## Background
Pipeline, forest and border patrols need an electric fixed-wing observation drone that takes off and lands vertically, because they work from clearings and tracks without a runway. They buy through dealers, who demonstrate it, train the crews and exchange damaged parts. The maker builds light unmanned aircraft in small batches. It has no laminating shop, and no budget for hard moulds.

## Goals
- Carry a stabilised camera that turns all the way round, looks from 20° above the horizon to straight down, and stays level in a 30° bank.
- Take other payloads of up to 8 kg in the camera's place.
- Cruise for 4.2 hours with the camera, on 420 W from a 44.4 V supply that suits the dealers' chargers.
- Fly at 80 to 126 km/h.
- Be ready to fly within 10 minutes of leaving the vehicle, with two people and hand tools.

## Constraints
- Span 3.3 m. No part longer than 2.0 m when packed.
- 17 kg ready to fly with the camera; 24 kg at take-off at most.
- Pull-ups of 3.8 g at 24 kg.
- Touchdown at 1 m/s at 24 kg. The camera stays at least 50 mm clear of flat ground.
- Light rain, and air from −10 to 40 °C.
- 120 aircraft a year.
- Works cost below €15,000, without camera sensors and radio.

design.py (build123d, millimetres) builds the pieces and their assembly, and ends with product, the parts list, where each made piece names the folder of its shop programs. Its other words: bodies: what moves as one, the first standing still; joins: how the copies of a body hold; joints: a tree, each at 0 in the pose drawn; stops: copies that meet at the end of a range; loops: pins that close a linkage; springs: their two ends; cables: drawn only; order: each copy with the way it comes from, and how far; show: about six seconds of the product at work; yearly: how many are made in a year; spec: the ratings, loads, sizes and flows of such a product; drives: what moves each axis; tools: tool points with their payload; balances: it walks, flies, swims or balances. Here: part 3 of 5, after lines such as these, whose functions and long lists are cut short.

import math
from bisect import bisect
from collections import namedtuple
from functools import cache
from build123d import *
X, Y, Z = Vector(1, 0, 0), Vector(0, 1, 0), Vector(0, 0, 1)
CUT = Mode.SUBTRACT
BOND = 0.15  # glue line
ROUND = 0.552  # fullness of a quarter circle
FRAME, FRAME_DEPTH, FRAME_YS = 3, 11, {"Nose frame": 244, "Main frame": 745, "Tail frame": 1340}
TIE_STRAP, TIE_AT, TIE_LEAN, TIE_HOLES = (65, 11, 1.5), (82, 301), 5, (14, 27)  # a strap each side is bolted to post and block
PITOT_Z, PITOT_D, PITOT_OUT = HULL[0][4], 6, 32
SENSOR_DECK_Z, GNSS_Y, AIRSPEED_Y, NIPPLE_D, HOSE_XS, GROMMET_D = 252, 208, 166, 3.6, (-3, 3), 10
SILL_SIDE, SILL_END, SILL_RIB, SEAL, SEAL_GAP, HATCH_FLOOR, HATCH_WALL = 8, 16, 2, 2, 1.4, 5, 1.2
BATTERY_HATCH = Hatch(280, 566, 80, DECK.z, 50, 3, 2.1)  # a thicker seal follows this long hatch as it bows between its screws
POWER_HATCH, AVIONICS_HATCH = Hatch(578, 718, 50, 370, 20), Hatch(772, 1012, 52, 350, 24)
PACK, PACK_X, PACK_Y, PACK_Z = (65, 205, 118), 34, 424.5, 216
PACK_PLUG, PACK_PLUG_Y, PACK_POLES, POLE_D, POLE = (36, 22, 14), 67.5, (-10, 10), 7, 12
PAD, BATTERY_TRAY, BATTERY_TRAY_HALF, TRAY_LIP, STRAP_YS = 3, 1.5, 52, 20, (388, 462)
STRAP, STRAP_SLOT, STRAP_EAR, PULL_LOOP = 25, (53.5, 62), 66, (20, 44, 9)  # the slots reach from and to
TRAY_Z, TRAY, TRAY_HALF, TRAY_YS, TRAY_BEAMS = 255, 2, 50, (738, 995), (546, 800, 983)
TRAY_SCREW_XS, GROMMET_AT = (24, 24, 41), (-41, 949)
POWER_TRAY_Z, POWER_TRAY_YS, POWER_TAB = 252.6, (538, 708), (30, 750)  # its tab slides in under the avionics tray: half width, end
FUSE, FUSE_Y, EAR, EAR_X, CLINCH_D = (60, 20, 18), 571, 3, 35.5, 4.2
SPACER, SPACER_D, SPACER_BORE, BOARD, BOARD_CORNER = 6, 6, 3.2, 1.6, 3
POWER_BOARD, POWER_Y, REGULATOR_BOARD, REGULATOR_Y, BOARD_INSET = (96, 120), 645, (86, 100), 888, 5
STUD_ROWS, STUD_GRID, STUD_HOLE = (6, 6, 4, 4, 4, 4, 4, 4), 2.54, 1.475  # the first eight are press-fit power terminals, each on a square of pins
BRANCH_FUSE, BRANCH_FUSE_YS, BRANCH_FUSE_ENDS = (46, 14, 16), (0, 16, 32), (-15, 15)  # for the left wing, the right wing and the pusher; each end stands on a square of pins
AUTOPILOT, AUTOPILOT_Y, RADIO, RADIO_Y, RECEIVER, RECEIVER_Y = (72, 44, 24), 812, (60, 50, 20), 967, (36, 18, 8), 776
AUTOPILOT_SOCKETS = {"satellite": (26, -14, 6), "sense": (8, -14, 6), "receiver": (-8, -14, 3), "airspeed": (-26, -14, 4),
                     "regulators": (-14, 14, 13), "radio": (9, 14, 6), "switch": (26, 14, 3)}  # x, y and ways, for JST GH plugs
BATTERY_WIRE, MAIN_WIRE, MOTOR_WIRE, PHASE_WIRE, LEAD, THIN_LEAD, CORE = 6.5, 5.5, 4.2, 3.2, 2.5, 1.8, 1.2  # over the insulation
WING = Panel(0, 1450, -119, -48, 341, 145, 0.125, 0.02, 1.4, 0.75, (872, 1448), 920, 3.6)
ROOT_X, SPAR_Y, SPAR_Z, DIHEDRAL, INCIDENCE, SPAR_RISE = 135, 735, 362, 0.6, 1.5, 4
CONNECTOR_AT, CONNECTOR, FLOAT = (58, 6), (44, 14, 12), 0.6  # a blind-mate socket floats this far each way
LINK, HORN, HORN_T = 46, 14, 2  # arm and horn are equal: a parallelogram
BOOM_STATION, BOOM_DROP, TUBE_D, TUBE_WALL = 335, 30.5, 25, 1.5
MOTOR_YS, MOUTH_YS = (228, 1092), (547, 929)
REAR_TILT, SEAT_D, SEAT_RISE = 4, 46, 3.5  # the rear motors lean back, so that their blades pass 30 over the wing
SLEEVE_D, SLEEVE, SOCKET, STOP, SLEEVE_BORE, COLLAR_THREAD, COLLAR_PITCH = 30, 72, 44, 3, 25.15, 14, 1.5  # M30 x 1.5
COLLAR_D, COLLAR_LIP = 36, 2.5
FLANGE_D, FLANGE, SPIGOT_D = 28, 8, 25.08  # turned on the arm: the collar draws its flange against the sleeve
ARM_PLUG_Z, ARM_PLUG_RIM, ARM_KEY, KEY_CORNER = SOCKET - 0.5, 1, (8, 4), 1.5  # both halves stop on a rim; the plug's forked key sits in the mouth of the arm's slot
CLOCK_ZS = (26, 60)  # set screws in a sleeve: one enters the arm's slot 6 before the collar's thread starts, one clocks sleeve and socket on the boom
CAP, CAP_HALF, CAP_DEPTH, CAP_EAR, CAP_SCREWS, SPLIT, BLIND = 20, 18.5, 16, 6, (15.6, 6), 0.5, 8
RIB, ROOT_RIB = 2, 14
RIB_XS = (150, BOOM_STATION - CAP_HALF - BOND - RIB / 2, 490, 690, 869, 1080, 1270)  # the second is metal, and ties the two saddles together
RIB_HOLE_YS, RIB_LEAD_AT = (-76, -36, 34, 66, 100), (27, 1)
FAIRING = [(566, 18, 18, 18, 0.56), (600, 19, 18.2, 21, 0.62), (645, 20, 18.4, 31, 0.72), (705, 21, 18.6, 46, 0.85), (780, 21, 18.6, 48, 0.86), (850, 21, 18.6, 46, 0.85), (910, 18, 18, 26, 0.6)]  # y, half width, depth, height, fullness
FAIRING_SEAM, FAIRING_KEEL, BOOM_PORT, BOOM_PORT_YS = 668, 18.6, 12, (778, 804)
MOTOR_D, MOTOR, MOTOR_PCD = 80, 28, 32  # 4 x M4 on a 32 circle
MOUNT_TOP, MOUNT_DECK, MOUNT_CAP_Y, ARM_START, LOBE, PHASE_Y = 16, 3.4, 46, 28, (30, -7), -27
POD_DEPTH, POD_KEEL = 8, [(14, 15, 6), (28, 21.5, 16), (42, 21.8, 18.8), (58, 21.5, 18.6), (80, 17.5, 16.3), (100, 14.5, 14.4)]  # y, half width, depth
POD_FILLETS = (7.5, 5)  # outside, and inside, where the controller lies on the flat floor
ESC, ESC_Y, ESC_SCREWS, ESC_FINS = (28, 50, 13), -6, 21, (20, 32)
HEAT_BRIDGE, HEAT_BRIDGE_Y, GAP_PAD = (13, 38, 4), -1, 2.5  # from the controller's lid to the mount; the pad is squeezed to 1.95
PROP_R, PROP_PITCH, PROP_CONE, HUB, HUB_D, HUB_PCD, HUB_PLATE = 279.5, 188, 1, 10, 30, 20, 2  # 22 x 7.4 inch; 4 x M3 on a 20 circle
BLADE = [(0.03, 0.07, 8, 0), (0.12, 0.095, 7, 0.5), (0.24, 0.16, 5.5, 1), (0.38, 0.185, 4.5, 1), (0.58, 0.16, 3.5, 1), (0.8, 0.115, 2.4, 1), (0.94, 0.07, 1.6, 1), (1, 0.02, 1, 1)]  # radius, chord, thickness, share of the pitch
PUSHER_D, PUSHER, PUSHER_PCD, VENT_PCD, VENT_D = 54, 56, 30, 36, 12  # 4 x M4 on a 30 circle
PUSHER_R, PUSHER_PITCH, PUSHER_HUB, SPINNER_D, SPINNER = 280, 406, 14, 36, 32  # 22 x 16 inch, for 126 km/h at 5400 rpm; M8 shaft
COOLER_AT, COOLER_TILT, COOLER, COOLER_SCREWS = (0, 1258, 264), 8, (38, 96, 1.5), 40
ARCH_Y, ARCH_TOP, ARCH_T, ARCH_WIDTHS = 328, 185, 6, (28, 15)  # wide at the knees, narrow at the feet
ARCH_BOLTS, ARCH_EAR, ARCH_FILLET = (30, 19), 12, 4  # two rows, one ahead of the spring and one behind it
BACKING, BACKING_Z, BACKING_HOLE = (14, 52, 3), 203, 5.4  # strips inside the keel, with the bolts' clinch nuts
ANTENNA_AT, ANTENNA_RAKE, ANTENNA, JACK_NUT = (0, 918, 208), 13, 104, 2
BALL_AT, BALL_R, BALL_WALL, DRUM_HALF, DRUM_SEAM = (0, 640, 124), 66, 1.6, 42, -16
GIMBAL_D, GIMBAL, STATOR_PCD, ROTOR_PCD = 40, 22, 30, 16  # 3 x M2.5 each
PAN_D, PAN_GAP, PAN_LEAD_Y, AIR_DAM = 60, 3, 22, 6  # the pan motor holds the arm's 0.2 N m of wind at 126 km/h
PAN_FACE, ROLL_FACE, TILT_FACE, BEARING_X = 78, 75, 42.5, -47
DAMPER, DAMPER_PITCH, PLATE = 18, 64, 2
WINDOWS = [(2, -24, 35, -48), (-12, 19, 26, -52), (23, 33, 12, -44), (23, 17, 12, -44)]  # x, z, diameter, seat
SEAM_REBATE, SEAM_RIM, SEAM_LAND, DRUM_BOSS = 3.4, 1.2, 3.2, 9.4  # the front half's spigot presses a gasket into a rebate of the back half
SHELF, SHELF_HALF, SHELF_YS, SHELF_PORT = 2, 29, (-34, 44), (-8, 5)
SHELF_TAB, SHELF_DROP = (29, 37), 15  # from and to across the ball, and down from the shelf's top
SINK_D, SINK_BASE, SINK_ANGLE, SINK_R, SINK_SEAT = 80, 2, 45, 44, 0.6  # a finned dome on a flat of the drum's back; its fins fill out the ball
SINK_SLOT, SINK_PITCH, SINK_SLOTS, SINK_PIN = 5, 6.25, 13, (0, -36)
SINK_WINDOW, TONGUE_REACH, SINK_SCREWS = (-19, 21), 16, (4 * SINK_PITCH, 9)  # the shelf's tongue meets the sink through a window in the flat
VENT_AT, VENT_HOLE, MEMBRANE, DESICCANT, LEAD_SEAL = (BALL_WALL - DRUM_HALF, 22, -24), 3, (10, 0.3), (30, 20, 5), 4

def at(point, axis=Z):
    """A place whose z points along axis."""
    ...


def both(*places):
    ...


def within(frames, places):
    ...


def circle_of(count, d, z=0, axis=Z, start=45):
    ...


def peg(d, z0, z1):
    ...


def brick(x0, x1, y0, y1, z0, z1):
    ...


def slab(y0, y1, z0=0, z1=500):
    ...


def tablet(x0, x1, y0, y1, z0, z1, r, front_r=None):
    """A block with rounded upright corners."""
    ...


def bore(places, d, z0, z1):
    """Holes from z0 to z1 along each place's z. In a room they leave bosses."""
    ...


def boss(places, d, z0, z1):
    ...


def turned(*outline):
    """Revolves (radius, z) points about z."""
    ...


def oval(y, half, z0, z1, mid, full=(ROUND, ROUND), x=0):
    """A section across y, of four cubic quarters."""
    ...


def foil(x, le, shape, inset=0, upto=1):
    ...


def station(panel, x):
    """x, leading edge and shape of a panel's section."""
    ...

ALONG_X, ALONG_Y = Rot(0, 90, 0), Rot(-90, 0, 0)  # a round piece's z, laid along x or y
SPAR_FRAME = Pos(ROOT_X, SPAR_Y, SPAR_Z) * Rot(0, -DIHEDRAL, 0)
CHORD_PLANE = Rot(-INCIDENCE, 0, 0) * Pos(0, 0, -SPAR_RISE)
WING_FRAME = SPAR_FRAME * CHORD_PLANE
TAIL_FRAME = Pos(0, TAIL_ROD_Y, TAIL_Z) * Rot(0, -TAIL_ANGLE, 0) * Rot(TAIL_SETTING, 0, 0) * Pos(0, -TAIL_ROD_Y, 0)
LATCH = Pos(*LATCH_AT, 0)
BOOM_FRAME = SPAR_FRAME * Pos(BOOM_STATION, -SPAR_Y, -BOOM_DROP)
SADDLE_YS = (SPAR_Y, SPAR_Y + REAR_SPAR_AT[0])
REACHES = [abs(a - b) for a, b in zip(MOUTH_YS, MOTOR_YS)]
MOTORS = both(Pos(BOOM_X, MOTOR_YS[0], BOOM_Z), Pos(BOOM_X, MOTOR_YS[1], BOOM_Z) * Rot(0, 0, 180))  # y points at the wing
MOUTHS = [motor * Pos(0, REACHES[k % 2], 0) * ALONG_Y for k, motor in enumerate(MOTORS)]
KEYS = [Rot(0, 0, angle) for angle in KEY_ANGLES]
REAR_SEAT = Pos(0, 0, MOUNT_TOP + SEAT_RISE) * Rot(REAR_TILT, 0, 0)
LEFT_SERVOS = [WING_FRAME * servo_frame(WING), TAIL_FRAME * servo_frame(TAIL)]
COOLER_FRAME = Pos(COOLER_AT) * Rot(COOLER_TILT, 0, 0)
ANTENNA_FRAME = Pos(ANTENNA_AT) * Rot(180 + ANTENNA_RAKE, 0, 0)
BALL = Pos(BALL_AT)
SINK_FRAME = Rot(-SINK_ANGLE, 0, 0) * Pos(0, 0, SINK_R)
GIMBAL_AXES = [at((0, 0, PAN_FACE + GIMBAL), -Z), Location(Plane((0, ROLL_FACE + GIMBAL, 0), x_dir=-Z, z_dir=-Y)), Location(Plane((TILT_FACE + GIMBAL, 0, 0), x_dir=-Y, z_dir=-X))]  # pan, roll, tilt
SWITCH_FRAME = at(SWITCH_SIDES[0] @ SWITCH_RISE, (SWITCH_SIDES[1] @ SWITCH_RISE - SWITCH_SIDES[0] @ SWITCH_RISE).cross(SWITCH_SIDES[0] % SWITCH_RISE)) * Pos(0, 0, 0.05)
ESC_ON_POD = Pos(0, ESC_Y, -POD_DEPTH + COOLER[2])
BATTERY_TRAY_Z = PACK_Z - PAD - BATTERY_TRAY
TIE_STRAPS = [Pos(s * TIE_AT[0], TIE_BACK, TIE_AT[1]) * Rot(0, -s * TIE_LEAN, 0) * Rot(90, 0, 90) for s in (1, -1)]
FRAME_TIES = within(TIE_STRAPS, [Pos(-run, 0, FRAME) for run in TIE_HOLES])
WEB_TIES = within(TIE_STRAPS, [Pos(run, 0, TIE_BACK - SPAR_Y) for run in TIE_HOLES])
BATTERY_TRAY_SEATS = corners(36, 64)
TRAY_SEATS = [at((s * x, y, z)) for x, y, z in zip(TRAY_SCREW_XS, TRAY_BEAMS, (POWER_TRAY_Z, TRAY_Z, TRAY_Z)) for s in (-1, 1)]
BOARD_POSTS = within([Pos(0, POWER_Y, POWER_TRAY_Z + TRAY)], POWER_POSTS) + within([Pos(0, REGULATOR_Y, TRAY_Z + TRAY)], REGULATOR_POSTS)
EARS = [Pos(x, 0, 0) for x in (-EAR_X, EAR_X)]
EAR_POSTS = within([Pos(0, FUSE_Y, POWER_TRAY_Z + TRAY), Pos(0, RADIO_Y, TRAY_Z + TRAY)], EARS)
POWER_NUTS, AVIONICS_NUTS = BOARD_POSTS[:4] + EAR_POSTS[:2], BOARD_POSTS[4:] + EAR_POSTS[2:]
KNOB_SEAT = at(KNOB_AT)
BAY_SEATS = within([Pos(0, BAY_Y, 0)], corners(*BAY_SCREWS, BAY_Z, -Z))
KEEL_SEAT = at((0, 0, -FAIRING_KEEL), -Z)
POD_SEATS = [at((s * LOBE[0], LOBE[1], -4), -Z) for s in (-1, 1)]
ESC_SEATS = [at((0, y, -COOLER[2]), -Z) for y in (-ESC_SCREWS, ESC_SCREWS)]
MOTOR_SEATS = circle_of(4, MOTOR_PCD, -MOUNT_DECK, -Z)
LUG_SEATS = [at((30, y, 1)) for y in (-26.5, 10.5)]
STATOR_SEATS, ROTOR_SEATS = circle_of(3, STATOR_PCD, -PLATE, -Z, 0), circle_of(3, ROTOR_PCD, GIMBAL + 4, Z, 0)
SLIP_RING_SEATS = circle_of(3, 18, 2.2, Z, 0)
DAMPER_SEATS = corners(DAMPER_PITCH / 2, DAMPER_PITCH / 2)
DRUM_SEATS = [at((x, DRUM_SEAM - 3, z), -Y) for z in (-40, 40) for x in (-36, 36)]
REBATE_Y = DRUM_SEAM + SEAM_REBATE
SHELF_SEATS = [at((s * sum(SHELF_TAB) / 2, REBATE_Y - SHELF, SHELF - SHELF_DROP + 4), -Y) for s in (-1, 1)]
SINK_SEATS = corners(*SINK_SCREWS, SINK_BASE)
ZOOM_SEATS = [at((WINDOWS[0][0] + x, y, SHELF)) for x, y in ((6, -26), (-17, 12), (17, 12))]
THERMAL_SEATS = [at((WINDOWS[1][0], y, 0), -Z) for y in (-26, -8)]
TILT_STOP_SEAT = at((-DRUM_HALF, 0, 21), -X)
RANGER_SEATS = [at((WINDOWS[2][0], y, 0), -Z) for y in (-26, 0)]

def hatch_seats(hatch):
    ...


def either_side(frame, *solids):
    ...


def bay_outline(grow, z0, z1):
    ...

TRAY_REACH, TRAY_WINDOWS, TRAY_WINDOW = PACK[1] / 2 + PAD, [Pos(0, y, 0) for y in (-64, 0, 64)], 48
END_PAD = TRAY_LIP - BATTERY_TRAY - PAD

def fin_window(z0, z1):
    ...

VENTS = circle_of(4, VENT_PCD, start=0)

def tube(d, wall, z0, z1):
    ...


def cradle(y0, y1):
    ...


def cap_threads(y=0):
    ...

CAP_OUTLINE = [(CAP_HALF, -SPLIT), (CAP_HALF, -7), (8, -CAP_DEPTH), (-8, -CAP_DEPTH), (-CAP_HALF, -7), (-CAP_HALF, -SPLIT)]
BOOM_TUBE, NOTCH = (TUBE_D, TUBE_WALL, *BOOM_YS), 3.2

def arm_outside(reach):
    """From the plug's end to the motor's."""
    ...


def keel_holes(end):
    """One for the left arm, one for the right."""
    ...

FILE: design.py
def arm_slot(reach):
    """For the clocking screw, and wider at its mouth for the plug's key."""
    with BuildSketch(Plane.XZ) as slot:
        with Locations((0, reach + CLOCK_ZS[0] - 1 + SOCKET / 2)):
            SlotCenterToCenter(SOCKET, NOTCH, rotation=90)
        with Locations((0, reach + ARM_PLUG_Z - ARM_PLUG_RIM - ARM_KEY[1])):
            RectangleRounded(ARM_KEY[0], SOCKET, KEY_CORNER, align=(Align.CENTER, Align.MIN))
    return slot.sketch


def arm(end):
    """end: 0 front, 1 rear."""
    outside, slot, inside = arm_outside(REACHES[end]), arm_slot(REACHES[end]), TUBE_D / 2 - TUBE_WALL
    with BuildPart() as length:
        turned(*outside, (inside, ARM_START), (inside, outside[0][1]))
        bore(keel_holes(end), NOTCH, 0, TUBE_D)
        extrude(slot, -TUBE_D, mode=CUT)
    return length.part


def make_front_arm():
    return arm(0)


def make_rear_arm():
    return arm(1)


RELIEF, RELIEF_D = 3.15, 28  # also the groove of an O-ring 28 x 1.5, which keeps the rain out and the collar from running back
SLEEVE_OUTSIDE = [(SLEEVE_D / 2 - 1, 0), (SLEEVE_D / 2, 1), (SLEEVE_D / 2, COLLAR_THREAD), (RELIEF_D / 2, COLLAR_THREAD), (RELIEF_D / 2, COLLAR_THREAD + RELIEF), (SLEEVE_D / 2, COLLAR_THREAD + RELIEF), (SLEEVE_D / 2, SLEEVE)]
SLEEVE_INSIDE = [(SLEEVE_BORE / 2 + 0.5, SLEEVE), (SLEEVE_BORE / 2, SLEEVE - 0.5), (SLEEVE_BORE / 2, SOCKET + STOP), (11, SOCKET + STOP), (11, SOCKET), (SLEEVE_BORE / 2, SOCKET), (SLEEVE_BORE / 2, 0.5), (SLEEVE_BORE / 2 + 0.5, 0)]
CLOCK_SEATS = [at((0, SLEEVE_D / 2 + 0.05, z), Y) for z in CLOCK_ZS]


def make_boom_sleeve():
    with BuildPart() as sleeve:
        turned(*SLEEVE_OUTSIDE, *SLEEVE_INSIDE)
        bore(CLOCK_SEATS, 3, -6, 1)
    return sleeve.part


COLLAR_ZS, COLLAR_CORE, COLLAR_SKIRT = (-FLANGE - COLLAR_LIP, COLLAR_THREAD + RELIEF + 0.85), 28.5, 30.4
COLLAR_OUTSIDE = [(COLLAR_D / 2 - 2, COLLAR_ZS[0]), (COLLAR_D / 2, COLLAR_ZS[0] + 2), (COLLAR_D / 2, COLLAR_ZS[1] - 0.8), (COLLAR_D / 2 - 0.8, COLLAR_ZS[1])]
COLLAR_MOUTH = [(COLLAR_SKIRT / 2 + 0.5, COLLAR_ZS[1]), (COLLAR_SKIRT / 2, COLLAR_ZS[1] - 1), (COLLAR_SKIRT / 2, COLLAR_THREAD - 1)]
COLLAR_INSIDE = [(SLEEVE_D / 2, COLLAR_THREAD - 1), (SLEEVE_D / 2, 0), (SLEEVE_D / 2 + 0.2, 0), (SLEEVE_D / 2 + 0.2, -RELIEF), (COLLAR_CORE / 2, -RELIEF), (COLLAR_CORE / 2, -FLANGE), (TUBE_D / 2 + 0.4, -FLANGE), (TUBE_D / 2 + 0.4, COLLAR_ZS[0])]


def make_arm_collar():
    with BuildPart() as collar:
        turned(*COLLAR_OUTSIDE, *COLLAR_MOUTH, *COLLAR_INSIDE)
    return collar.part


@cache
def fairing_body():
    section = lambda y, half, depth, height, full, inset: oval(y, half - inset, inset - depth, height - inset, 0, (full, full))
    wing = Pos(0, SPAR_Y, BOOM_DROP) * CHORD_PLANE
    _, le, shape = station(WING, BOOM_STATION)
    with BuildPart() as room:
        add(Solid.make_loft([section(*row, 1.2) for row in FAIRING]))
        add([slab(y0, y1, -30, 60) for y0, y1 in ((0, MOUTH_YS[0] + SLEEVE - 30), (FAIRING_SEAM - 2, FAIRING_SEAM + 2), (FAIRING[-1][0] - 3, 1000))], mode=CUT)
        add([brick(-5, 5, y - 5, y + 5, -30, -CAP_DEPTH) for y in SADDLE_YS], mode=CUT)
    with BuildPart() as fairing:
        add(Solid.make_loft([section(*row, 0) for row in FAIRING]))
        add(room.part, mode=CUT)
        add(wing * Solid.extrude(Face(foil(-30, le, shape, -0.8)), (60, 0, 0)), mode=CUT)
        add(wing * brick(-30, 30, le + 2, 300, 0, 60), mode=CUT)
        bore([ALONG_Y], SLEEVE_D + 0.25, 0, 1000)
    return fairing.part


def make_fairing_nose():
    with BuildPart() as nose:
        add(fairing_body())
        add(slab(FAIRING_SEAM, 1000, -30, 60), mode=CUT)
    return nose.part


def make_boom_fairing():
    seats = [Pos(0, y, 0) * KEEL_SEAT for y in SADDLE_YS]
    with BuildPart() as fairing:
        add(fairing_body())
        add([slab(0, FAIRING_SEAM + 0.2, -30, 60), brick(-SLEEVE_D / 2 - 0.3, SLEEVE_D / 2 + 0.3, 0, 1000, 0, 60)], mode=CUT)
        bore(seats, 3.4, -4, 1)
        bore(seats, 6.2, 0, 2)
    return fairing.part


MOUNT_END, MOUNT_BLOCK, MOUNT_RIM, POCKET_R = MOUNT_CAP_Y + CAP / 2, 27, 1.5, 3.5


def mount_sketches():
    """The outline, and the pocket for the speed controller."""
    with BuildSketch(Plane.XY.offset(SPLIT)) as plan:
        Circle(MOTOR_D / 2)
        Rectangle(2 * CAP_HALF, MOUNT_END, align=(Align.CENTER, Align.MIN))
        fillet([v for v in plan.vertices() if 20 < v.Y < MOUNT_END - 1], 8)
    with BuildSketch(Plane.XY.offset(SPLIT)) as pocket:
        with Locations(Rot(0, 0, 90)):
            Circle(MOTOR_D / 2 - MOUNT_RIM)
        with Locations((0, MOUNT_BLOCK)):
            Rectangle(MOTOR_D, MOTOR_D, align=(Align.CENTER, Align.MIN), mode=CUT)
        with Locations(*((s * (LOBE[0] + 5), LOBE[1]) for s in (-1, 1))):
            SlotCenterToCenter(10, 9, mode=CUT)
        fillet([v for v in pocket.vertices() if abs(math.hypot(v.X, v.Y) - MOTOR_D / 2 + MOUNT_RIM) < 0.01], POCKET_R)
    return plan.sketch.face(), pocket.sketch.face()


POD_BOSSES, DECK_PORTS, DECK_PORT = [at((s * LOBE[0], LOBE[1], SPLIT)) for s in (-1, 1)], [Pos(), Pos(0, PHASE_Y, 0)], 12


def motor_mount(rear):
    plan, pocket = mount_sketches()
    seats = within([REAR_SEAT if rear else Pos(0, 0, MOUNT_TOP)], MOTOR_SEATS)
    with BuildPart() as mount:
        extrude(plan, MOUNT_TOP - SPLIT, dir=Z)
        extrude(pocket, MOUNT_TOP - MOUNT_DECK - SPLIT, dir=Z, mode=CUT)
        if rear:
            add(peg(SEAT_D, MOUNT_TOP, MOUNT_TOP + 2 * SEAT_RISE) - REAR_SEAT * peg(MOTOR_D, 0, 20))
            bore(seats, 8, 0, 6)
        cradle(MOUNT_BLOCK - 1, MOUNT_END + 1)
        cap_threads(MOUNT_CAP_Y)
        bore(POD_BOSSES, 3, -1, BLIND)
        bore(seats, 4.5, -MOUNT_DECK - 1, 1)
        bore(DECK_PORTS, DECK_PORT, 1, MOUNT_TOP + 2 * SEAT_RISE)
    return mount.part


def make_motor_mount():
    return motor_mount(False)


def make_rear_motor_mount():
    return motor_mount(True)


def heat_block(thickness):
    with BuildPart() as block:
        with BuildSketch():
            RectangleRounded(*HEAT_BRIDGE[:2], 3)
        extrude(amount=thickness)
    return block.part


def make_heat_bridge():
    """Bonded under the mount's deck with heat-conducting epoxy; the controller's lid meets it through a soft gap pad."""
    return heat_block(HEAT_BRIDGE[2])


def make_motor_pod():
    def dish(inset):
        with BuildPart() as bowl:
            add(peg(MOTOR_D - 2 * inset, inset - POD_DEPTH, SPLIT + inset))
            fillet(bowl.edges().group_by(Axis.Z)[0], POD_FILLETS[bool(inset)])
        return bowl.part
    keel = Solid.make_loft([oval(y, half, -depth, 10, SPLIT + 1, (ROUND, 0.55 + 0.3 * (half - 14.5) / 7.3)) for y, half, depth in POD_KEEL])
    with BuildPart() as room:
        add(dish(COOLER[2]))
        bore(POD_SEATS, 9, -10, 10)
    with BuildPart() as pod:
        add(keel)
        add(brick(-50, 50, 0, 120, SPLIT, 20), mode=CUT)
        add(dish(0))
        add(room.part, mode=CUT)
        bore([ALONG_Y], TUBE_D + 0.4, ARM_START - 1, 120)
        add(Pos(0, MOUNT_CAP_Y, 0) * brick(-CAP_HALF - 0.3, CAP_HALF + 0.3, -CAP / 2 - 0.3, CAP / 2 + 0.3, -CAP_EAR - 3.4, 2), mode=CUT)
        extrude(Face(Wire.make_polygon([(x * 1.02, MOUNT_CAP_Y - CAP / 2 - 0.3, z) for x, z in CAP_OUTLINE])), CAP + 0.6, dir=Y, mode=CUT)
        add(ESC_ON_POD * fin_window(-10, 1), mode=CUT)
        for seats, d in ((within([ESC_ON_POD], ESC_SEATS), 6.2), (POD_SEATS, 6.2), ([Pos(0, MOUNT_CAP_Y, 0) * KEEL_SEAT], 6.2)):
            bore(seats, 3.4, -6, 1)
            bore(seats, d, 0, 12)
    return pod.part


def make_hub_plate():
    with BuildPart() as plate:
        with BuildSketch():
            Circle(HUB_D / 2)
            Circle(4.15, mode=CUT)  # passes the pusher's shaft
            with PolarLocations(HUB_PCD / 2, 4, 45):
                Circle(1.7, mode=CUT)
        extrude(amount=HUB_PLATE)
    return plate.part

# Camera ball, about its centre
def make_payload_plate():
    with BuildPart() as plate:
        add(Pos(0, -BALL_AT[1], 0) * bay_outline(0, 0, PLATE))
        bore([Pos()], PAN_D + 2 * PAN_GAP, -1, PLATE + 1)
        bore(DAMPER_SEATS + [Pos(s.position.X, s.position.Y - BALL_AT[1], 0) for s in BAY_SEATS], 3.4, -1, PLATE + 1)
    return plate.part


def make_air_dam():
    """Soft foam between the two plates: it keeps the pusher's cooling air from leaving round the pan motor."""
    return tube(PAN_D + 2 * (PAN_GAP + AIR_DAM), AIR_DAM, 0, DAMPER)


PAN_PLATE_Z = PAN_FACE + GIMBAL


def make_pan_plate():
    with BuildPart() as plate:
        with BuildSketch():
            RectangleRounded(DAMPER_PITCH + 14, DAMPER_PITCH + 14, 7)
            Circle(4.5, mode=CUT)
        extrude(amount=PLATE)
        bore([Pos(0, PAN_LEAD_Y, 0)], 7, -1, PLATE + 1)
        bore(DAMPER_SEATS, 3.4, -1, PLATE + 1)
        bore(within([Pos(0, 0, -PAN_PLATE_Z) * GIMBAL_AXES[0]], STATOR_SEATS), 2.9, -PLATE - 1, 1)
        bore(SLIP_RING_SEATS, 2, -3, 1)
    return plate.part


def motor_screw_holes(axis, seats, reach):
    bore(within([axis], seats), 2.9, -5, 1)
    bore(within([axis], seats), 5.2, 0, reach)


PAN_CHANNEL = [(0, PAN_FACE + 2), (0, 72.5), (30, 70.5), (68, 51), (ROLL_FACE + GIMBAL + 4.5, 21), (ROLL_FACE + GIMBAL + 4.5, 0), (ROLL_FACE + GIMBAL - 2, 0)]  # the cable's way: y, z


def make_pan_arm():
    pan, roll, back = *GIMBAL_AXES[:2], ROLL_FACE + GIMBAL
    with BuildPart() as channel:
        with BuildSketch(Plane.YZ):
            with BuildLine():
                FilletPolyline(*PAN_CHANNEL, radius=6)
            trace(line_width=4)
        extrude(amount=2.5, both=True)
    with BuildPart() as arm:
        with BuildSketch(Plane.YZ):
            with BuildLine():
                Polyline((10, PAN_FACE - 0.5), (10, 68), (15, 68))
                RadiusArc((15, 68), (59, 37), 69.5)
                Polyline((59, 37), (ROLL_FACE + 3, 28), (ROLL_FACE + 3, 0), (back + 8, 0), (back + 8, 20))
                RadiusArc((back + 8, 20), (10, PAN_FACE - 0.5), -115)
            make_face()
        extrude(amount=13, both=True)
        boss([Pos()], GIMBAL_D + 2, 68, PAN_FACE)
        boss([roll], GIMBAL_D + 6, -8.5, 9.5)
        bore([roll], GIMBAL_D + 1.6, 0, 30)
        add(channel.part, mode=CUT)
        motor_screw_holes(pan, ROTOR_SEATS, 10)
        motor_screw_holes(roll, STATOR_SEATS, 10)
    return arm.part


def ball(r, x0, x1):
    """The slice of a sphere about the tilt axis."""
    with BuildPart() as piece:
        with BuildSketch():
            Circle(r)
            with Locations((x0, 0)):
                Rectangle(x1 - x0, r + 1, align=(Align.MIN, Align.MIN), mode=Mode.INTERSECT)
        revolve(axis=Axis.X)
    return piece.part


BEARING_AXIS = at((BEARING_X, 0, 0), -X)
CHEEK_FLAT, CHEEK_CAP_D, BEARING_D = 60, 30, 24  # seat of a 6802
GROOVE = 2.6  # half the width of the leads' way in the fork


TILT_STOPS = (-45, 115)  # ribs that the stop screw's head meets 3 degrees past each end of the range


def make_roll_fork():
    """Its band meets the pan arm at 53 degrees of roll either way, before the leads are strained."""
    _, roll, tilt = GIMBAL_AXES
    rim = DRUM_HALF + 1
    with BuildPart() as room:
        add([ball(BALL_R - BALL_WALL, rim - 1, 62), ball(BALL_R - BALL_WALL, -58, 1 - rim)])
        bore([tilt], GIMBAL_D + 5, -10, GIMBAL - 6)
        bore([BEARING_AXIS], CHEEK_CAP_D + 3, -2, 20)
        add(brick(-70, 70, 43, 80, -12, 12), mode=CUT)
        add([Rot(angle, 0, 0) * brick(-70, -rim, -1.5, 1.5, 14, 70) for angle in TILT_STOPS], mode=CUT)
    with BuildPart() as fork:
        with Locations((0, ROLL_FACE - 1 - 62, 0)):
            Cylinder(62, 24)
        boss([roll], GIMBAL_D - 8, GIMBAL, GIMBAL + 12)
        add([ball(BALL_R + 1.2, -rim, rim), brick(-70, 70, -80, 10, -20, 20), brick(-70, -CHEEK_FLAT, 0, 80, -20, 20)], mode=CUT)
        add([ball(BALL_R, rim, 63), ball(BALL_R, -CHEEK_FLAT, -rim)])
        with BuildSketch():
            Polygon((58, 0), (78, 0), (77, 7), (68, 20), (64, 23), (58, 23), align=None)
        revolve(axis=Axis.X)
        add(room.part, mode=CUT)
        bore([tilt], GIMBAL_D + 1.6, 0, GIMBAL)
        motor_screw_holes(tilt, STATOR_SEATS, 16)
        motor_screw_holes(roll, ROTOR_SEATS, 10)
        bore([BEARING_AXIS], 22.6, -5, 1)
        bore([BEARING_AXIS], BEARING_D, 0, 8)
        bore([BEARING_AXIS], CHEEK_CAP_D + 0.2, 7, 20)
        bore([TILT_STOP_SEAT], 6.5, 5, 25)  # the stop screw goes in here, under the cap
        bore([roll], 8, GIMBAL - 1, GIMBAL + 12)
        add(peg(2 * (BALL_R + 4), -GROOVE, GROOVE) & brick(-52, 52, 36, 80, -3, 3) & Pos(0, ROLL_FACE - 1 - 62, 0) * peg(121, -3, 3), mode=CUT)  # cable groove
        add([brick(-57.5, -53, 0, 24, -GROOVE, GROOVE), brick(54.5, 60, 15, 26, -GROOVE, GROOVE)], mode=CUT)
    return fork.part


CAP_FACE = CHEEK_FLAT + BEARING_X
CHEEK_CAP_BACK = [(0, CAP_FACE - 2), (CHEEK_CAP_D / 2 - 0.5, CAP_FACE - 2), (CHEEK_CAP_D / 2, CAP_FACE - 1.5), (CHEEK_CAP_D / 2, CAP_FACE), (27, CAP_FACE), (27, CAP_FACE + 0.4)]


def cheek_dome():
    return RadiusArc(CHEEK_CAP_BACK[-1], (0, BALL_R + BEARING_X), -BALL_R)


def make_cheek_cap():
    """Of brass: it balances the tilt motor about the roll axis."""
    dome = cheek_dome()
    with BuildPart() as cap:
        with BuildSketch(Plane.XZ):
            with BuildLine():
                Polyline(dome @ 1, *CHEEK_CAP_BACK)
                add(dome)
            make_face()
        revolve(axis=Axis.Z)
    return cap.part


AXLE_PROFILE = [(5, -8.5), (10.5, -8.5), (11, -8), (11, -3), (8.9, -3), (8.9, 0), (7.5, 0), (7.5, 5), (7, 5.5), (5, 5.5)]


def make_tilt_axle():
    with BuildPart() as axle:
        turned(*AXLE_PROFILE)
    return axle.part


def seam_ring(outer, inner, y0, y1):
    """A band between two insets of the seam's outline, with an ear round each screw."""
    def outline(inset):
        Circle(math.sqrt(BALL_R ** 2 - DRUM_SEAM ** 2) - inset)
        Rectangle(2 * (DRUM_HALF - inset), 2 * BALL_R, mode=Mode.INTERSECT)
    with BuildSketch() as opening:
        outline(inner)
        with Locations(*((seat.position.X + math.copysign(DRUM_BOSS / 2, seat.position.X), seat.position.Z + math.copysign(DRUM_BOSS / 2, seat.position.Z)) for seat in DRUM_SEATS)):
            RectangleRounded(2 * DRUM_BOSS, 2 * DRUM_BOSS, DRUM_BOSS / 2, mode=CUT)
    with BuildSketch() as band:
        outline(outer)
        add(opening.sketch, mode=CUT)
    return Solid.extrude(Plane.XZ.offset(-y0) * band.sketch.face(), (0, y1 - y0, 0))


SEAM_INSIDE = SEAM_RIM + SEAM_LAND


def make_drum_seal():
    """Squeezed from 2 to 1.4 when the rims of the halves meet."""
    band = seam_ring(SEAM_RIM + 0.2, SEAM_INSIDE, REBATE_Y - SEAL, REBATE_Y)
    with BuildPart() as seal:
        add(band)
        bore(DRUM_SEATS, 3, -10, 0)
    return seal.part


def drum_room(y0, y1):
    """Less a flange between y0 and y1."""
    flange = seam_ring(-2, SEAM_INSIDE, y0, y1)
    with BuildPart() as room:
        add(ball(BALL_R - BALL_WALL, BALL_WALL - DRUM_HALF, DRUM_HALF - BALL_WALL))
        add(flange, mode=CUT)
        bore(DRUM_SEATS, DRUM_BOSS - 0.4, -16, 40)
    return room.part


def make_drum_back():
    tilt, beyond = GIMBAL_AXES[2], lambda z: SINK_FRAME * peg(2 * BALL_R, z, BALL_R)
    hollow, rebate = drum_room(DRUM_SEAM - 1, REBATE_Y + 2), seam_ring(SEAM_RIM, SEAM_INSIDE + 4, DRUM_SEAM - 1, REBATE_Y)
    with BuildPart() as room:
        add(hollow)
        add(beyond(-BALL_WALL), mode=CUT)
        bore([tilt], 26, GIMBAL, GIMBAL + 4)
        bore([BEARING_AXIS], 28, -8.5, 0)
        bore(SHELF_SEATS, 8, -15, -SHELF)
        add(either_side(Pos(0, REBATE_Y, SHELF_SEATS[1].position.Z), brick(SHELF_SEATS[1].position.X, DRUM_HALF, 0, 13, -3, 3)), mode=CUT)  # ties the shelf's bosses to the hubs
        bore([TILT_STOP_SEAT], 8.5, -8.5, 0)
    with BuildPart() as back:
        add(ball(BALL_R, -DRUM_HALF, DRUM_HALF))
        add([beyond(SINK_SEAT), SINK_FRAME * peg(SINK_D + 0.4, -BOND, 5)], mode=CUT)
        boss([SINK_FRAME * Pos(*SINK_PIN, 0)], 2.8, -1, SINK_BASE)
        boss([tilt], 26, GIMBAL, GIMBAL + 1)
        add(room.part, mode=CUT)
        add([slab(-80, DRUM_SEAM, -80, 80), rebate, SINK_FRAME * tablet(-SHELF_HALF - 1, SHELF_HALF + 1, *SINK_WINDOW, -BALL_WALL - 1, 1, 2)], mode=CUT)
        bore(within([tilt], ROTOR_SEATS), 2.9, -5, 1)
        bore([BEARING_AXIS], 22.1, -10, 0)
        bore(DRUM_SEATS + SHELF_SEATS, 2.3, -14, 0)
        bore([TILT_STOP_SEAT], 4, -7, 1)
        bore([at(VENT_AT, X)], VENT_HOLE, -BALL_WALL - 1, 1)
    return back.part


def make_drum_front():
    lenses = [(at((x, seat, z), -Y), d) for x, z, d, seat in WINDOWS]
    hollow, spigot = drum_room(DRUM_SEAM - 2, DRUM_SEAM + 1), seam_ring(SEAM_RIM + 0.25, SEAM_INSIDE, DRUM_SEAM, REBATE_Y - SEAL_GAP)
    with BuildPart() as room:
        add(hollow)
        for lens, d in lenses:
            bore([lens], d + 2.8, -1.5, 30)
    with BuildPart() as front:
        add(ball(BALL_R, -DRUM_HALF, DRUM_HALF))
        add(room.part, mode=CUT)
        add(slab(DRUM_SEAM, 80, -80, 80), mode=CUT)
        add(spigot)
        for lens, d in lenses:
            bore([lens], d + 0.2, 0, 30)
            bore([lens], d - 2.5, -2, 1)
        bore(DRUM_SEATS, 3.2, -6, 1)
        bore(DRUM_SEATS, 6.2, 0, 40)
    return front.part


def sink_dome():
    return RadiusArc((SINK_D / 2, math.sqrt(BALL_R ** 2 - (SINK_D / 2) ** 2) - SINK_R), (0, BALL_R - SINK_R), -BALL_R)


def make_heat_sink():
    """Its channels are open at both ends, and lie along the airstream."""
    dome = sink_dome()
    with BuildPart() as sink:
        with BuildSketch(Plane.XZ):
            with BuildLine():
                Polyline(dome @ 1, (0, 0), (SINK_D / 2, 0), dome @ 0)
                add(dome)
            make_face()
        revolve(axis=Axis.Z)
        with BuildSketch(Plane.XY.offset(SINK_BASE)):
            with GridLocations(SINK_PITCH, 0, SINK_SLOTS, 1):
                Rectangle(SINK_SLOT, SINK_D + 2)
        extrude(amount=BALL_R, mode=CUT)
        bore(SINK_SEATS, 2.7, -SINK_BASE - 1, 1)
        bore([Pos(*SINK_PIN, 0)], 3, -1, SINK_BASE + 1)
    return sink.part


SHELF_BACK, TAB_Y = SHELF_YS[1] - SHELF / 2, REBATE_Y - SHELF / 2
TONGUE_END = (SINK_FRAME * Pos(0, -TONGUE_REACH, -SHELF / 2)).position
TONGUE_KNEE = TONGUE_END.Z - (SHELF_BACK - TONGUE_END.Y) * math.tan(math.radians(SINK_ANGLE))
TAB_SLIT = (SHELF_TAB[0] - SHELF, REBATE_Y - 3 * SHELF, REBATE_Y + SHELF_DROP - 1)  # what a tab leaves of the floor: from x, and from and to along y


def make_camera_shelf():
    """Screwed at both ends: in front by two tabs beside the tilt axis, behind by its tongue, which leads the sensors' 10 W into the heat sink through paste."""
    front, (x, y0, y1) = (SHELF_YS[0], SHELF / 2), TAB_SLIT
    with BuildPart() as tabs:
        with BuildSketch(Plane.YZ):
            with BuildLine():
                FilletPolyline(front, (TAB_Y, SHELF / 2), (TAB_Y, SHELF - SHELF_DROP), radius=1.5 * SHELF)
            trace(line_width=SHELF)
        extrude(amount=SHELF_TAB[1], both=True)
        add(brick(-SHELF_TAB[0], SHELF_TAB[0], y0, y1, -SHELF_DROP, SHELF + 1), mode=CUT)
    with BuildPart() as shelf:
        with BuildSketch(Plane.YZ):
            with BuildLine():
                FilletPolyline(front, (SHELF_BACK, SHELF / 2), (SHELF_BACK, TONGUE_KNEE), (TONGUE_END.Y, TONGUE_END.Z), radius=1.5 * SHELF)
            trace(line_width=SHELF)
        extrude(amount=SHELF_HALF, both=True)
        add(either_side(Pos(), brick(x, SHELF_TAB[1], y0, y1, -1, SHELF + 1)), mode=CUT)
        add(tabs.part)
        bore(SHELF_SEATS, 3.2, -SHELF - 1, 1)
        bore(within([SINK_FRAME], SINK_SEATS), CLINCH_D, -SINK_BASE - SHELF - 1, 0)
        bore([Pos(*SHELF_PORT, 0)], GROMMET_D, -1, SHELF + 1)
        bore(ZOOM_SEATS + THERMAL_SEATS + RANGER_SEATS, 2.4, -SHELF - 1, 1)
    return shelf.part


# Bought units
def outrunner_stator(d, height, pcd, teeth):
    with BuildPart() as stator:
        turned((4.03, 0), (d / 2 - 3, 0), (d / 2, 3), (d / 2, 6.5), (11, 6.5), (11, height - 8), (4.03, height - 8))
        with BuildSketch(Plane.XY.offset(9)):
            Circle(d / 4)
            Circle(10, mode=CUT)
            with PolarLocations(d * 3 / 8 - 3.5, teeth):
                Rectangle(d / 4 - 4, math.pi * d / teeth / 2.3)
        extrude(amount=height - 17)
        bore(circle_of(4, pcd), 4, -1, 6)
    return stator.part


def outrunner_bell(d, height, pilot_d, pilot, vent_d):
    with BuildPart() as bell:
        turned((0, 1), (4, 1), (4, height - 7.9), (13, height - 7.9), (13, height - 6), (d / 2 - 4, height - 6), (d / 2 - 4, 7), (d / 2, 7), (d / 2, height - 6), (d / 2 - 4, height - 2.5),
               (HUB_D / 2, height - 2.5), (HUB_D / 2, height), (pilot_d / 2, height), (pilot_d / 2, height + pilot), (0, height + pilot))
        with Locations((0, 0, height - 4)), PolarLocations((d / 2 + HUB_D / 2 - 4) / 2, 8):
            Cylinder(vent_d / 2, 6, mode=CUT)
        bore(circle_of(4, HUB_PCD, height), 3, -6, 1)
    return bell.part


def make_lift_stator():
    return outrunner_stator(MOTOR_D, MOTOR, MOTOR_PCD, 24)


def make_lift_rotor():
    return outrunner_bell(MOTOR_D, MOTOR, 6, 5, 18)


def make_pusher_stator():
    body = outrunner_stator(PUSHER_D, PUSHER, PUSHER_PCD, 12)
    with BuildPart() as stator:
        add(body)
        bore(VENTS, VENT_D, -1, 7)  # the fuselage's cooling air leaves through the motor
    return stator.part


def make_pusher_rotor():
    return outrunner_bell(PUSHER_D, PUSHER, 8, PUSHER_HUB + HUB_PLATE + 12, 7.8)


def propeller(radius, pitch, steepest, hub, cone, hand, bore_d):
    """Thrust toward +z when it turns right-handed (hand 1) or left-handed (-1) about z."""
    sections = []
    for r, chord, thick, share in BLADE:
        angle = share * min(math.degrees(math.atan(pitch / (2 * math.pi * r * radius))), steepest)
        lift = hub / 2 + r * radius * math.tan(math.radians(cone))
        sections.append(Pos(0, 0, lift) * Rot(0, hand * angle, 0) * oval(r * radius, chord * radius / 2, -thick * 0.4, thick * 0.55, -thick * 0.15, (0.5, 0.6)))
    with BuildPart() as prop:
        add(peg(HUB_D, 0, hub))
        with PolarLocations(0, 2):
            add(Solid.make_loft(sections))
        bore([Pos()], bore_d + 0.05, -1, hub + 1)
        bore(circle_of(4, HUB_PCD), 3.2, -1, hub + 1)
    return prop.part


def make_lift_propeller(hand):
    return propeller(PROP_R, PROP_PITCH, 22, HUB, PROP_CONE, hand, 6)


def make_pusher_propeller():
    return propeller(PUSHER_R, PUSHER_PITCH, 32, PUSHER_HUB, 0, -1, 8)


def case(w, l, h, r=3):
    with BuildPart() as box:
        add(tablet(-w / 2, w / 2, -l / 2, l / 2, 0, h, r))
        chamfer(box.edges().group_by(Axis.Z)[-1], 1)
    return box.part


def make_speed_controller():
    with BuildPart() as esc:
        add(case(*ESC))
        with Locations((0, 0, -1.25)), GridLocations((ESC_FINS[0] - 1.6) / 5, 0, 6, 1):
            Box(1.6, ESC_FINS[1], 2.5)
        bore(ESC_SEATS, 3, -8, 0)
    return esc.part


def make_battery_pack():
    with BuildPart() as pack:
        Box(*PACK, align=(Align.CENTER, Align.CENTER, Align.MIN))
        fillet(pack.edges(), 8)
        with BuildSketch(Plane.YZ), Locations((0, PACK[2])):  # the pull loop
            Ellipse(PULL_LOOP[1] / 2, PULL_LOOP[2])
            Ellipse(PULL_LOOP[1] / 2 - 1.2, PULL_LOOP[2] - 1.2, mode=CUT)
        extrude(amount=PULL_LOOP[0] / 2, both=True)
        bore([Pos(x, PACK_PLUG_Y, PACK[2]) for x in PACK_POLES], POLE_D, -POLE - 1, 1)
    return pack.part


def make_battery_plug():
    with BuildPart() as plug:
        add(case(*PACK_PLUG))
        boss([Pos(x, 0, 0) for x in PACK_POLES], POLE_D, -POLE, 0)
    return plug.part


def eared_case(size):
    with BuildPart() as box:
        add([case(*size), tablet(-EAR_X - 4.5, EAR_X + 4.5, -6, 6, 0, EAR, 4)])
        bore(EARS, 3.4, -1, EAR + 1)
    return box.part


def make_branch_fuse():
    """In its holder, whose pins are pressed into the power board."""
    steps = (-1.5, -0.5, 0.5, 1.5)
    with BuildPart() as holder:
        add(case(*BRANCH_FUSE))
        boss([Pos(x + i * STUD_GRID, j * STUD_GRID, 0) for x in BRANCH_FUSE_ENDS for i in steps for j in steps], STUD_HOLE, -BOARD, 1)
    return holder.part


def make_battery_strap():
    under, half = -PAD - BATTERY_TRAY, PACK_X + PACK[0] / 2
    with BuildPart() as strap:
        with BuildSketch(Plane.XZ) as loop:
            Polygon((-BATTERY_TRAY_HALF - 3, under), (BATTERY_TRAY_HALF + 3, under), (half, 1), (half, PACK[2]), (-half, PACK[2]), (-half, 1), align=None)
            inside = fillet(loop.vertices(), 8).face()
            offset(amount=1.2)
            add(inside, mode=CUT)
        extrude(amount=STRAP / 2, both=True)
    return strap.part


def make_radio():
    with BuildPart() as radio:
        add(eared_case(RADIO))
        with Locations((0, 0, RADIO[2])), GridLocations(6, 0, 9, 1):
            Box(3, RADIO[1] + 2, 6, mode=CUT)
    return radio.part


def make_autopilot():
    with BuildPart() as pilot:
        add(case(*AUTOPILOT))
        for x, y, ways in AUTOPILOT_SOCKETS.values():
            with Locations((x, y, AUTOPILOT[2])):
                Box(1.25 * ways + 3.5, 5, 10, mode=CUT)
    return pilot.part


def make_satellite_receiver():
    with BuildPart() as puck:
        Cylinder(25, 16, align=(Align.CENTER, Align.CENTER, Align.MIN))
        fillet(puck.edges().group_by(Axis.Z)[-1], 5)
    return puck.part


def make_pitot_tube():
    with BuildPart() as pitot:
        turned((1, -PITOT_OUT), (1.8, -PITOT_OUT), (PITOT_D / 2, 5 - PITOT_OUT), (PITOT_D / 2, 41), (0, 41), (0, 0), (1, 0))
        add(tablet(-6, 6, -3.5, 3.5, 40, 44, 3))
        boss([Pos(x, 0, 0) for x in HOSE_XS], NIPPLE_D, 43, 52)  # total and static pressure
    return pitot.part


def make_airspeed_sensor():
    with BuildPart() as sensor:
        add(case(26, 18, 10))
        boss([at((x, -9, 5), -Y) for x in HOSE_XS], NIPPLE_D, -1, 8)
    return sensor.part


def make_pitot_hose():
    ends = (44.5, PITOT_Z), (AIRSPEED_Y - 9.5, SENSOR_DECK_Z + 5)
    with BuildPart() as hose:
        with BuildLine(Plane.YZ):
            FilletPolyline(ends[0], (70, ends[0][1]), (125, ends[1][1]), ends[1], radius=40)
        with BuildSketch(Plane((0, *ends[0]), z_dir=Y)):
            Circle(NIPPLE_D / 2 + 1)
            Circle(NIPPLE_D / 2, mode=CUT)
        sweep()
    return hose.part


def make_grommet():
    r = GROMMET_D / 2
    with BuildPart() as grommet:
        turned((3, -2), (r + 2, -2), (r + 2, 0), (r, 0), (r, TRAY), (r + 2, TRAY), (r + 2, TRAY + 2), (3, TRAY + 2))
    return grommet.part


def make_antenna_jack():
    with BuildPart() as jack:
        turned((0, -16), (4.5, -16), (4.5, -10), (3.175, -10), (3.175, 9), (0, 9))
    return jack.part


def make_antenna():
    with BuildPart() as whip:
        turned((3.175, 0), (6, 0), (6, 16), (4.8, 24), (3, ANTENNA - 2), (1.8, ANTENNA), (0, ANTENNA), (0, 8), (3.175, 8))
    return whip.part


def make_arming_switch():
    with BuildPart() as switch:
        turned((0, -14), (3.5, -14), (3.5, 0), (5.75, 0), (5.75, 1.8), (3.5, 1.8), (3.5, 3), (2, 3), (2, 5), (0, 5))
    return switch.part


def flat_connector(size, plug, play=FLOAT):
    """The plug's nose is tapered; play is what the socket's contacts can follow."""
    w, h, depth = size
    grow = -0.6 if plug else play - 0.6
    with BuildPart() as nose:
        add(tablet(1.4 - h / 2 - grow, h / 2 - 1.4 + grow, 2.4 - w / 2 - grow, w / 2 - 2.4 + grow, -7 - 0.5 * (not plug), 1, 3 + grow))
        if plug:
            chamfer(nose.edges().group_by(Axis.Z)[0], 1.5)
    with BuildPart() as half:
        add(tablet(-h / 2, h / 2, -w / 2, w / 2, *((0, depth) if plug else (-depth, 0)), 3))
        add(nose.part, mode=Mode.ADD if plug else CUT)
        contacts = [Pos(0, y, 0) for y in (-w / 6, w / 6)]
        if plug:
            bore(contacts, h / 4, -8, -1)
        else:
            boss(contacts, h / 4, -8, -2)
    return half.part


def arm_connector(plug):
    """The plug's tapered nose has a flat; the socket's contacts float, and follow it."""
    r, rim, (wide, deep), seat = TUBE_D / 2 - TUBE_WALL - 0.1, TUBE_D / 2 - 0.2, ARM_KEY, SOCKET + STOP - ARM_PLUG_Z
    grow = 0 if plug else FLOAT
    with BuildPart() as nose:
        add(peg(14 + 2 * grow, 0, 10 + grow))
        add(slab(5 + grow, r, -1, 12), mode=CUT)
        if plug:
            chamfer(nose.edges().group_by(Axis.Z)[-1], 1.5)
    with BuildPart() as half:
        if plug:
            turned((0, -14), (r - 0.5, -14), (r, -13.5), (r, -ARM_PLUG_RIM), (rim, -ARM_PLUG_RIM), (rim, 0), (0, 0))
            add(peg(2 * rim, KEY_CORNER - ARM_PLUG_RIM - deep, 0) & brick(0.1 - wide / 2, wide / 2 - 0.1, 0, rim, -14, 0))
            add(brick(-NOTCH / 2 - 0.2, NOTCH / 2 + 0.2, r - 0.2, TUBE_D, -15, 1), mode=CUT)  # passes the clocking screw
        else:
            turned((0, seat), (rim, seat), (rim, seat + ARM_PLUG_RIM), (r, seat + ARM_PLUG_RIM), (r, 17.5), (r - 0.5, 18), (0, 18))
            add(brick(-NOTCH / 2, NOTCH / 2, r - 2.2, TUBE_D, CLOCK_ZS[1] - ARM_PLUG_Z - 3, 19), mode=CUT)  # keyway for the set screw
        add(nose.part, mode=Mode.ADD if plug else CUT)
        contacts = [Pos(x, -1, 0) for x in (-3, 3)]
        if plug:
            bore(contacts, 3, 2, 11)
        else:
            boss(contacts, 3, 5, 11)
    return half.part


def make_servo_case():
    """x is its thickness, z its shaft."""
    with BuildPart() as servo:
        add(tablet(-5, 5, -23, 7, 3.5, 38.5, 1.5))
        for seat in LUG_SEATS:
            x, y, _ = seat.position
            add(brick(-1, 1, y - 3.6 if y > 0 else y - 2.8, y + 2.8 if y > 0 else y + 3.6, x - 3, x + 3))
            bore([at((0, y, x), X)], 2.4, -2, 2)
        bore([Pos()], 6.06, 0, 12)
    return servo.part


def make_servo_arm():
    """The output shaft, 25-tooth spline of 6, with its arm along y."""
    with BuildPart() as arm:
        with BuildSketch():
            with Locations((0, HORN / 2)):
                SlotCenterToCenter(HORN, 7, rotation=90)
        extrude(amount=HORN_T / 2, both=True)
        boss([Pos()], 8.5, -HORN_T / 2, 3.4)
        boss([Pos()], 6, 0, 11.9)
        bore([Pos(0, HORN, 0)], 2, -2, 2)
    return arm.part


ROD_END, ROD_END_WIDTH = 15, 6


def make_rod_end():
    with BuildPart() as end:
        Cylinder(3.3, ROD_END_WIDTH)
        boss([ALONG_Y], 5.4, 1, ROD_END)
        bore([Pos()], 3.04, -4, 4)
        bore([ALONG_Y], 3, 6, ROD_END + 1)
    return end.part


def make_link_screw():
    top = ROD_END_WIDTH + 0.2
    with BuildPart() as screw:
        turned((0, -2.4), (1, -2.4), (1, 0), (1.5, 0), (1.5, top), (2.5, top), (2.5, top + 2), (0, top + 2))
        with BuildSketch(Plane.XY.offset(top + 2)):
            RegularPolygon(1, 6, major_radius=False)
        extrude(amount=-1.3, mode=CUT)
    return screw.part


def gimbal_stator(d):
    with BuildPart() as stator:
        turned((5.03, 0), (d / 2, 0), (d / 2, 9.5), (8, 9.5), (8, 9.9), (5.03, 9.9))
        bore(STATOR_SEATS, 2.5, -PLATE - 6, 0)
    return stator.part


def gimbal_rotor(d):
    with BuildPart() as rotor:
        turned((4, 0.5), (5, 0.5), (5, 10), (d / 2, 10), (d / 2, GIMBAL - 1.5), (d / 2 - 1.5, GIMBAL), (4, GIMBAL))
        bore(ROTOR_SEATS, 2.5, -10, 0)
    return rotor.part


def make_slip_ring():
    with BuildPart() as capsule:
        turned((2.53, 0), (11.5, 0), (11.5, 2.2), (6.25, 2.2), (6.25, 13), (0, 13), (0, 10), (2.53, 10))
        bore(SLIP_RING_SEATS, 2.3, -3, 1)
    return capsule.part


def make_slip_ring_rotor():
    with BuildPart() as rotor:
        turned((0, -9), (3.97, -9), (3.97, -0.1), (2.5, -0.1), (2.5, 9.9), (0, 9.9))
    return rotor.part


def make_lead_seal():
    """A bung in the tilt axle, slit for the ribbon."""
    with BuildPart() as bung:
        with BuildSketch():
            Circle(AXLE_PROFILE[0][0] + 0.6)
            SlotOverall(4 * CORE + 0.2, CORE + 0.2, mode=CUT)
        extrude(amount=LEAD_SEAL)
    return bung.part


def make_damper():
    with BuildPart() as damper:
        turned((1.5, 0), (6, 0), (6, 3), (4.8, DAMPER / 2), (6, DAMPER - 3), (6, DAMPER), (1.5, DAMPER), (1.5, DAMPER - 5), (0, DAMPER - 5), (0, 5), (1.5, 5))
    return damper.part


def camera(body, windows, seats):
    with BuildPart() as module:
        add(brick(*body))
        for x, z, d, seat in windows:
            boss([at((x, seat, z), Y)], d - 2, 2, body[2] - seat + 1)
        boss(seats, 5, -SHELF - 5, -SHELF)
        bore(seats, 2, -SHELF - 5, 0)
    return module.part


def make_zoom_camera():
    return camera((-18, 22, -32, 38, -44, -4), WINDOWS[:1], ZOOM_SEATS)


def make_thermal_camera():
    return camera((-25, 1, -32, -2, 6, 32), WINDOWS[1:2], THERMAL_SEATS)


def make_rangefinder():
    return camera((15, 30.5, -34, 8, 6, 40), WINDOWS[2:], RANGER_SEATS)


# Standard parts
@cache
def make_screw(d, length, head, height, domed=False):
    with BuildPart() as screw:
        top = [(head / 2, height * 0.2), (head * 0.42, height * 0.6), (head * 0.26, height)] if domed else [(head / 2, height * 0.9), (head * 0.45, height)]
        turned((0, -length), (d * 0.38, -length), (d / 2, d * 0.12 - length), (d / 2, 0), (head / 2, 0), *top, (0, height))
        with BuildSketch(Plane.XY.offset(height)):
            RegularPolygon(d * (0.33 if domed else 0.4), 6, major_radius=False)
        extrude(amount=-height * 0.55, mode=CUT)
    return screw.part


def cap_screw(d, length):
    return make_screw(d, length, {2: 3.8, 2.5: 4.5, 3: 5.5, 4: 7}[d], d)


def button_screw(d, length):
    return make_screw(d, length, 1.9 * d, 0.55 * d, True)


def tapping_screw(d, length):
    return make_screw(d, length, *{2.2: (4.2, 1.8), 2.9: (5.5, 2.4)}[d], True)


def make_nut(d, flats, height):
    with BuildPart() as nut:
        with BuildSketch():
            RegularPolygon(flats / 2, 6, major_radius=False)
            Circle(d / 2, mode=CUT)
        extrude(amount=height)
    return nut.part


def clinch_nut(d):
    shank, body, height = (BACKING_HOLE, 7.9, 2) if d == 4 else (CLINCH_D, 6.3, 1.5)
    with BuildPart() as nut:
        turned((d / 2, -0.9), (shank / 2, -0.9), (shank / 2, 0), (body / 2, 0), (body / 2, height), (d / 2, height))
    return nut.part


def make_collar_seal():
    with BuildPart() as ring:
        Torus(RELIEF_D / 2 + 0.75, 0.75)
    return ring.part


def insert(d, length):
    return tube(d + 1, 0.5, -length, 0)


def make_bearing_outer_ring():
    with BuildPart() as ring:
        turned((10.5, 0), (12, 0), (12, 5), (10.5, 5), (10.5, 4.7), (9, 4.7), (9, 0.3), (10.5, 0.3))
    return ring.part


def plain(d, z0, z1):
    with BuildPart() as part:
        add(peg(d, z0, z1))
    return part.part


def dowel(d, length):
    with BuildPart() as pin:
        add(peg(d, 0, length))
        chamfer(pin.edges().filter_by(GeomType.CIRCLE), d / 10)
    return pin.part


def raised(places, by):
    return [place * Pos(0, 0, by) for place in places]


def on_servos(*places):
    """For the left aileron and ruddervator, then the right ones."""
    return both(*within(LEFT_SERVOS, places))


# Where each copy lies: the left side first, then the right
HERE, SIDES, SHELLS = [Location()], ("Left", "Right"), ("Left shell", "Right shell")
FITTINGS = ("Nose cap", "Keel", "Battery sill", "Payload bay", "Power tray frame", "Front tray frame", "Rear tray frame", "Antenna base", "Leg socket", "Cooler frame", "Tail cone", "Wing centre",
            "Crown strip", "Front crown strip", "Belly strip")
HATCH_SEATS = [seat for hatch in (BATTERY_HATCH, POWER_HATCH, AVIONICS_HATCH) for seat in hatch_seats(hatch)]
WINGS, SPARS, TAILS, BOOMS = both(WING_FRAME), both(SPAR_FRAME), both(TAIL_FRAME), both(BOOM_FRAME)
SERVOS, MOTOR_BASES = on_servos(Pos()), [motor * (Pos(0, 0, MOUNT_TOP), REAR_SEAT)[k % 2] for k, motor in enumerate(MOTORS)]
SLEEVES, ARM_PLACES = [mouth * key for mouth, key in zip(MOUTHS, KEYS)], [motor * ALONG_Y * key for motor, key in zip(MOTORS, KEYS)]
HUBS, LATCHES = raised(MOTOR_BASES, MOTOR), both(WING_FRAME * LATCH)
TRAY_TOP, PACK_FRAME = TRAY_Z + TRAY, Pos(0, PACK_Y, PACK_Z)
BATTERY_SEATS = within([Pos(0, PACK_Y, BATTERY_TRAY_Z)], BATTERY_TRAY_SEATS)
ESCS, GIMBALS = within(MOTORS, [ESC_ON_POD]) + [COOLER_FRAME], within([BALL], GIMBAL_AXES)
BACKINGS = both(Pos(ARCH_BOLTS[0], ARCH_Y, BACKING_Z))
BRIDGES = within(MOTORS, [Pos(0, HEAT_BRIDGE_Y, MOUNT_TOP - MOUNT_DECK - BOND - HEAT_BRIDGE[2])])
ROD_X = -HORN_T / 2 - 0.1 - ROD_END_WIDTH / 2
DOWNWARD_Y = Rot(-90, 0, 0) * ALONG_X  # z along x, y down
LENSES = [BALL * at((x, seat, z), -Y) for x, z, _, seat in WINDOWS]
on_wings = lambda *places: both(*within([WING_FRAME], places))
on_ball = lambda places, z=0: within([BALL * Pos(0, 0, z)], places)

PLACES = {
    **{name: HERE for name in (*SHELLS, *FITTINGS, *FRAME_YS, "Sensor deck", "Battery hatch", "Power hatch", "Avionics hatch")},
    "Battery hatch seal": [Pos(0, 0, BATTERY_HATCH.sill)], "Power hatch seal": [Pos(0, 0, POWER_HATCH.sill)], "Avionics hatch seal": [Pos(0, 0, AVIONICS_HATCH.sill)],
    "Hatch insert": [*HATCH_SEATS, KNOB_SEAT], "Hatch knob": [KNOB_SEAT], "Hatch screw": raised(HATCH_SEATS, HATCH_FLOOR),
    "Pitot tube": [Pos(0, 0, PITOT_Z) * ALONG_Y], "Pitot hose": [Pos(x, 0, 0) for x in HOSE_XS], "Airspeed sensor": [Pos(0, AIRSPEED_Y, SENSOR_DECK_Z)], "Satellite receiver": [Pos(0, GNSS_Y, SENSOR_DECK_Z)],
    "Battery tray": [Pos(0, PACK_Y, BATTERY_TRAY_Z)], "Battery pad": raised([PACK_FRAME], -PAD), "Battery pack": both(PACK_FRAME * Pos(PACK_X, 0, 0)),
    "Battery end pad": [Location(Plane((0, PACK_Y + s * TRAY_REACH, BATTERY_TRAY_Z + TRAY_LIP - END_PAD / 2), x_dir=X, z_dir=Y * -s)) for s in (-1, 1)],
    "Battery divider": [PACK_FRAME * Pos(-PAD / 2, 0, PACK[2] / 2) * Rot(0, 90, 0)],
    "Battery plug": both(PACK_FRAME * Pos(PACK_X, PACK_PLUG_Y, PACK[2])), "Battery strap": [Pos(0, y, PACK_Z) for y in STRAP_YS],
    "Power tray": [Pos(0, 0, POWER_TRAY_Z)], "Main fuse": [Pos(0, FUSE_Y, POWER_TRAY_Z + TRAY)], "Ear screw": raised(EAR_POSTS, EAR),
    "Tray nut": [post * at((0, 0, -TRAY), -Z) for post in POWER_NUTS + AVIONICS_NUTS],

    "Tray insert": BATTERY_SEATS + TRAY_SEATS + BAY_SEATS,
    "Tray screw": raised(BATTERY_SEATS, BATTERY_TRAY) + raised(TRAY_SEATS, TRAY) + raised(BAY_SEATS, PLATE),
    "Avionics tray": [Pos(0, 0, TRAY_Z)], "Splash shield": [Pos(0, POWER_Y, POWER_TRAY_Z + TRAY), Pos(0, REGULATOR_Y, TRAY_TOP)],
    "Tie strap": raised(TIE_STRAPS, -TIE_STRAP[2]), "Tie bolt": raised(FRAME_TIES, 0.5), "Web bolt": raised(WEB_TIES, 0.5), "Tie washer": FRAME_TIES + WEB_TIES,
    "Tie nut": [strap * at((s * run, 0, -TIE_STRAP[2]), -Z) for s in (-1, 1) for strap in TIE_STRAPS for run in TIE_HOLES],
    "Grommet": [Pos(*GROMMET_AT, TRAY_Z), BALL * Pos(*SHELF_PORT, 0), *on_wings(Pos(RIB_XS[1] - RIB / 2, *RIB_LEAD_AT) * ALONG_X)],
    "Board spacer": BOARD_POSTS, "Board screw": raised(BOARD_POSTS, SPACER + BOARD),
    "Power board": [Pos(0, POWER_Y, POWER_TRAY_Z + TRAY + SPACER)], "Regulator board": [Pos(0, REGULATOR_Y, TRAY_TOP + SPACER)],
    "Wing fuse": [Pos(0, POWER_Y + y, POWER_TRAY_Z + TRAY + SPACER + BOARD) for y in BRANCH_FUSE_YS[:2]], "Pusher fuse": [Pos(0, POWER_Y + BRANCH_FUSE_YS[2], POWER_TRAY_Z + TRAY + SPACER + BOARD)],
    "Autopilot damper": [Pos(0, AUTOPILOT_Y, TRAY_TOP)], "Autopilot": [Pos(0, AUTOPILOT_Y, TRAY_TOP + PAD)],
    "Command receiver": [Pos(0, RECEIVER_Y, TRAY_TOP)], "Data radio": [Pos(0, RADIO_Y, TRAY_TOP)],
    "Antenna jack": [ANTENNA_FRAME], "Jack nut": [ANTENNA_FRAME], "Antenna": raised([ANTENNA_FRAME], JACK_NUT), "Arming switch": [SWITCH_FRAME],
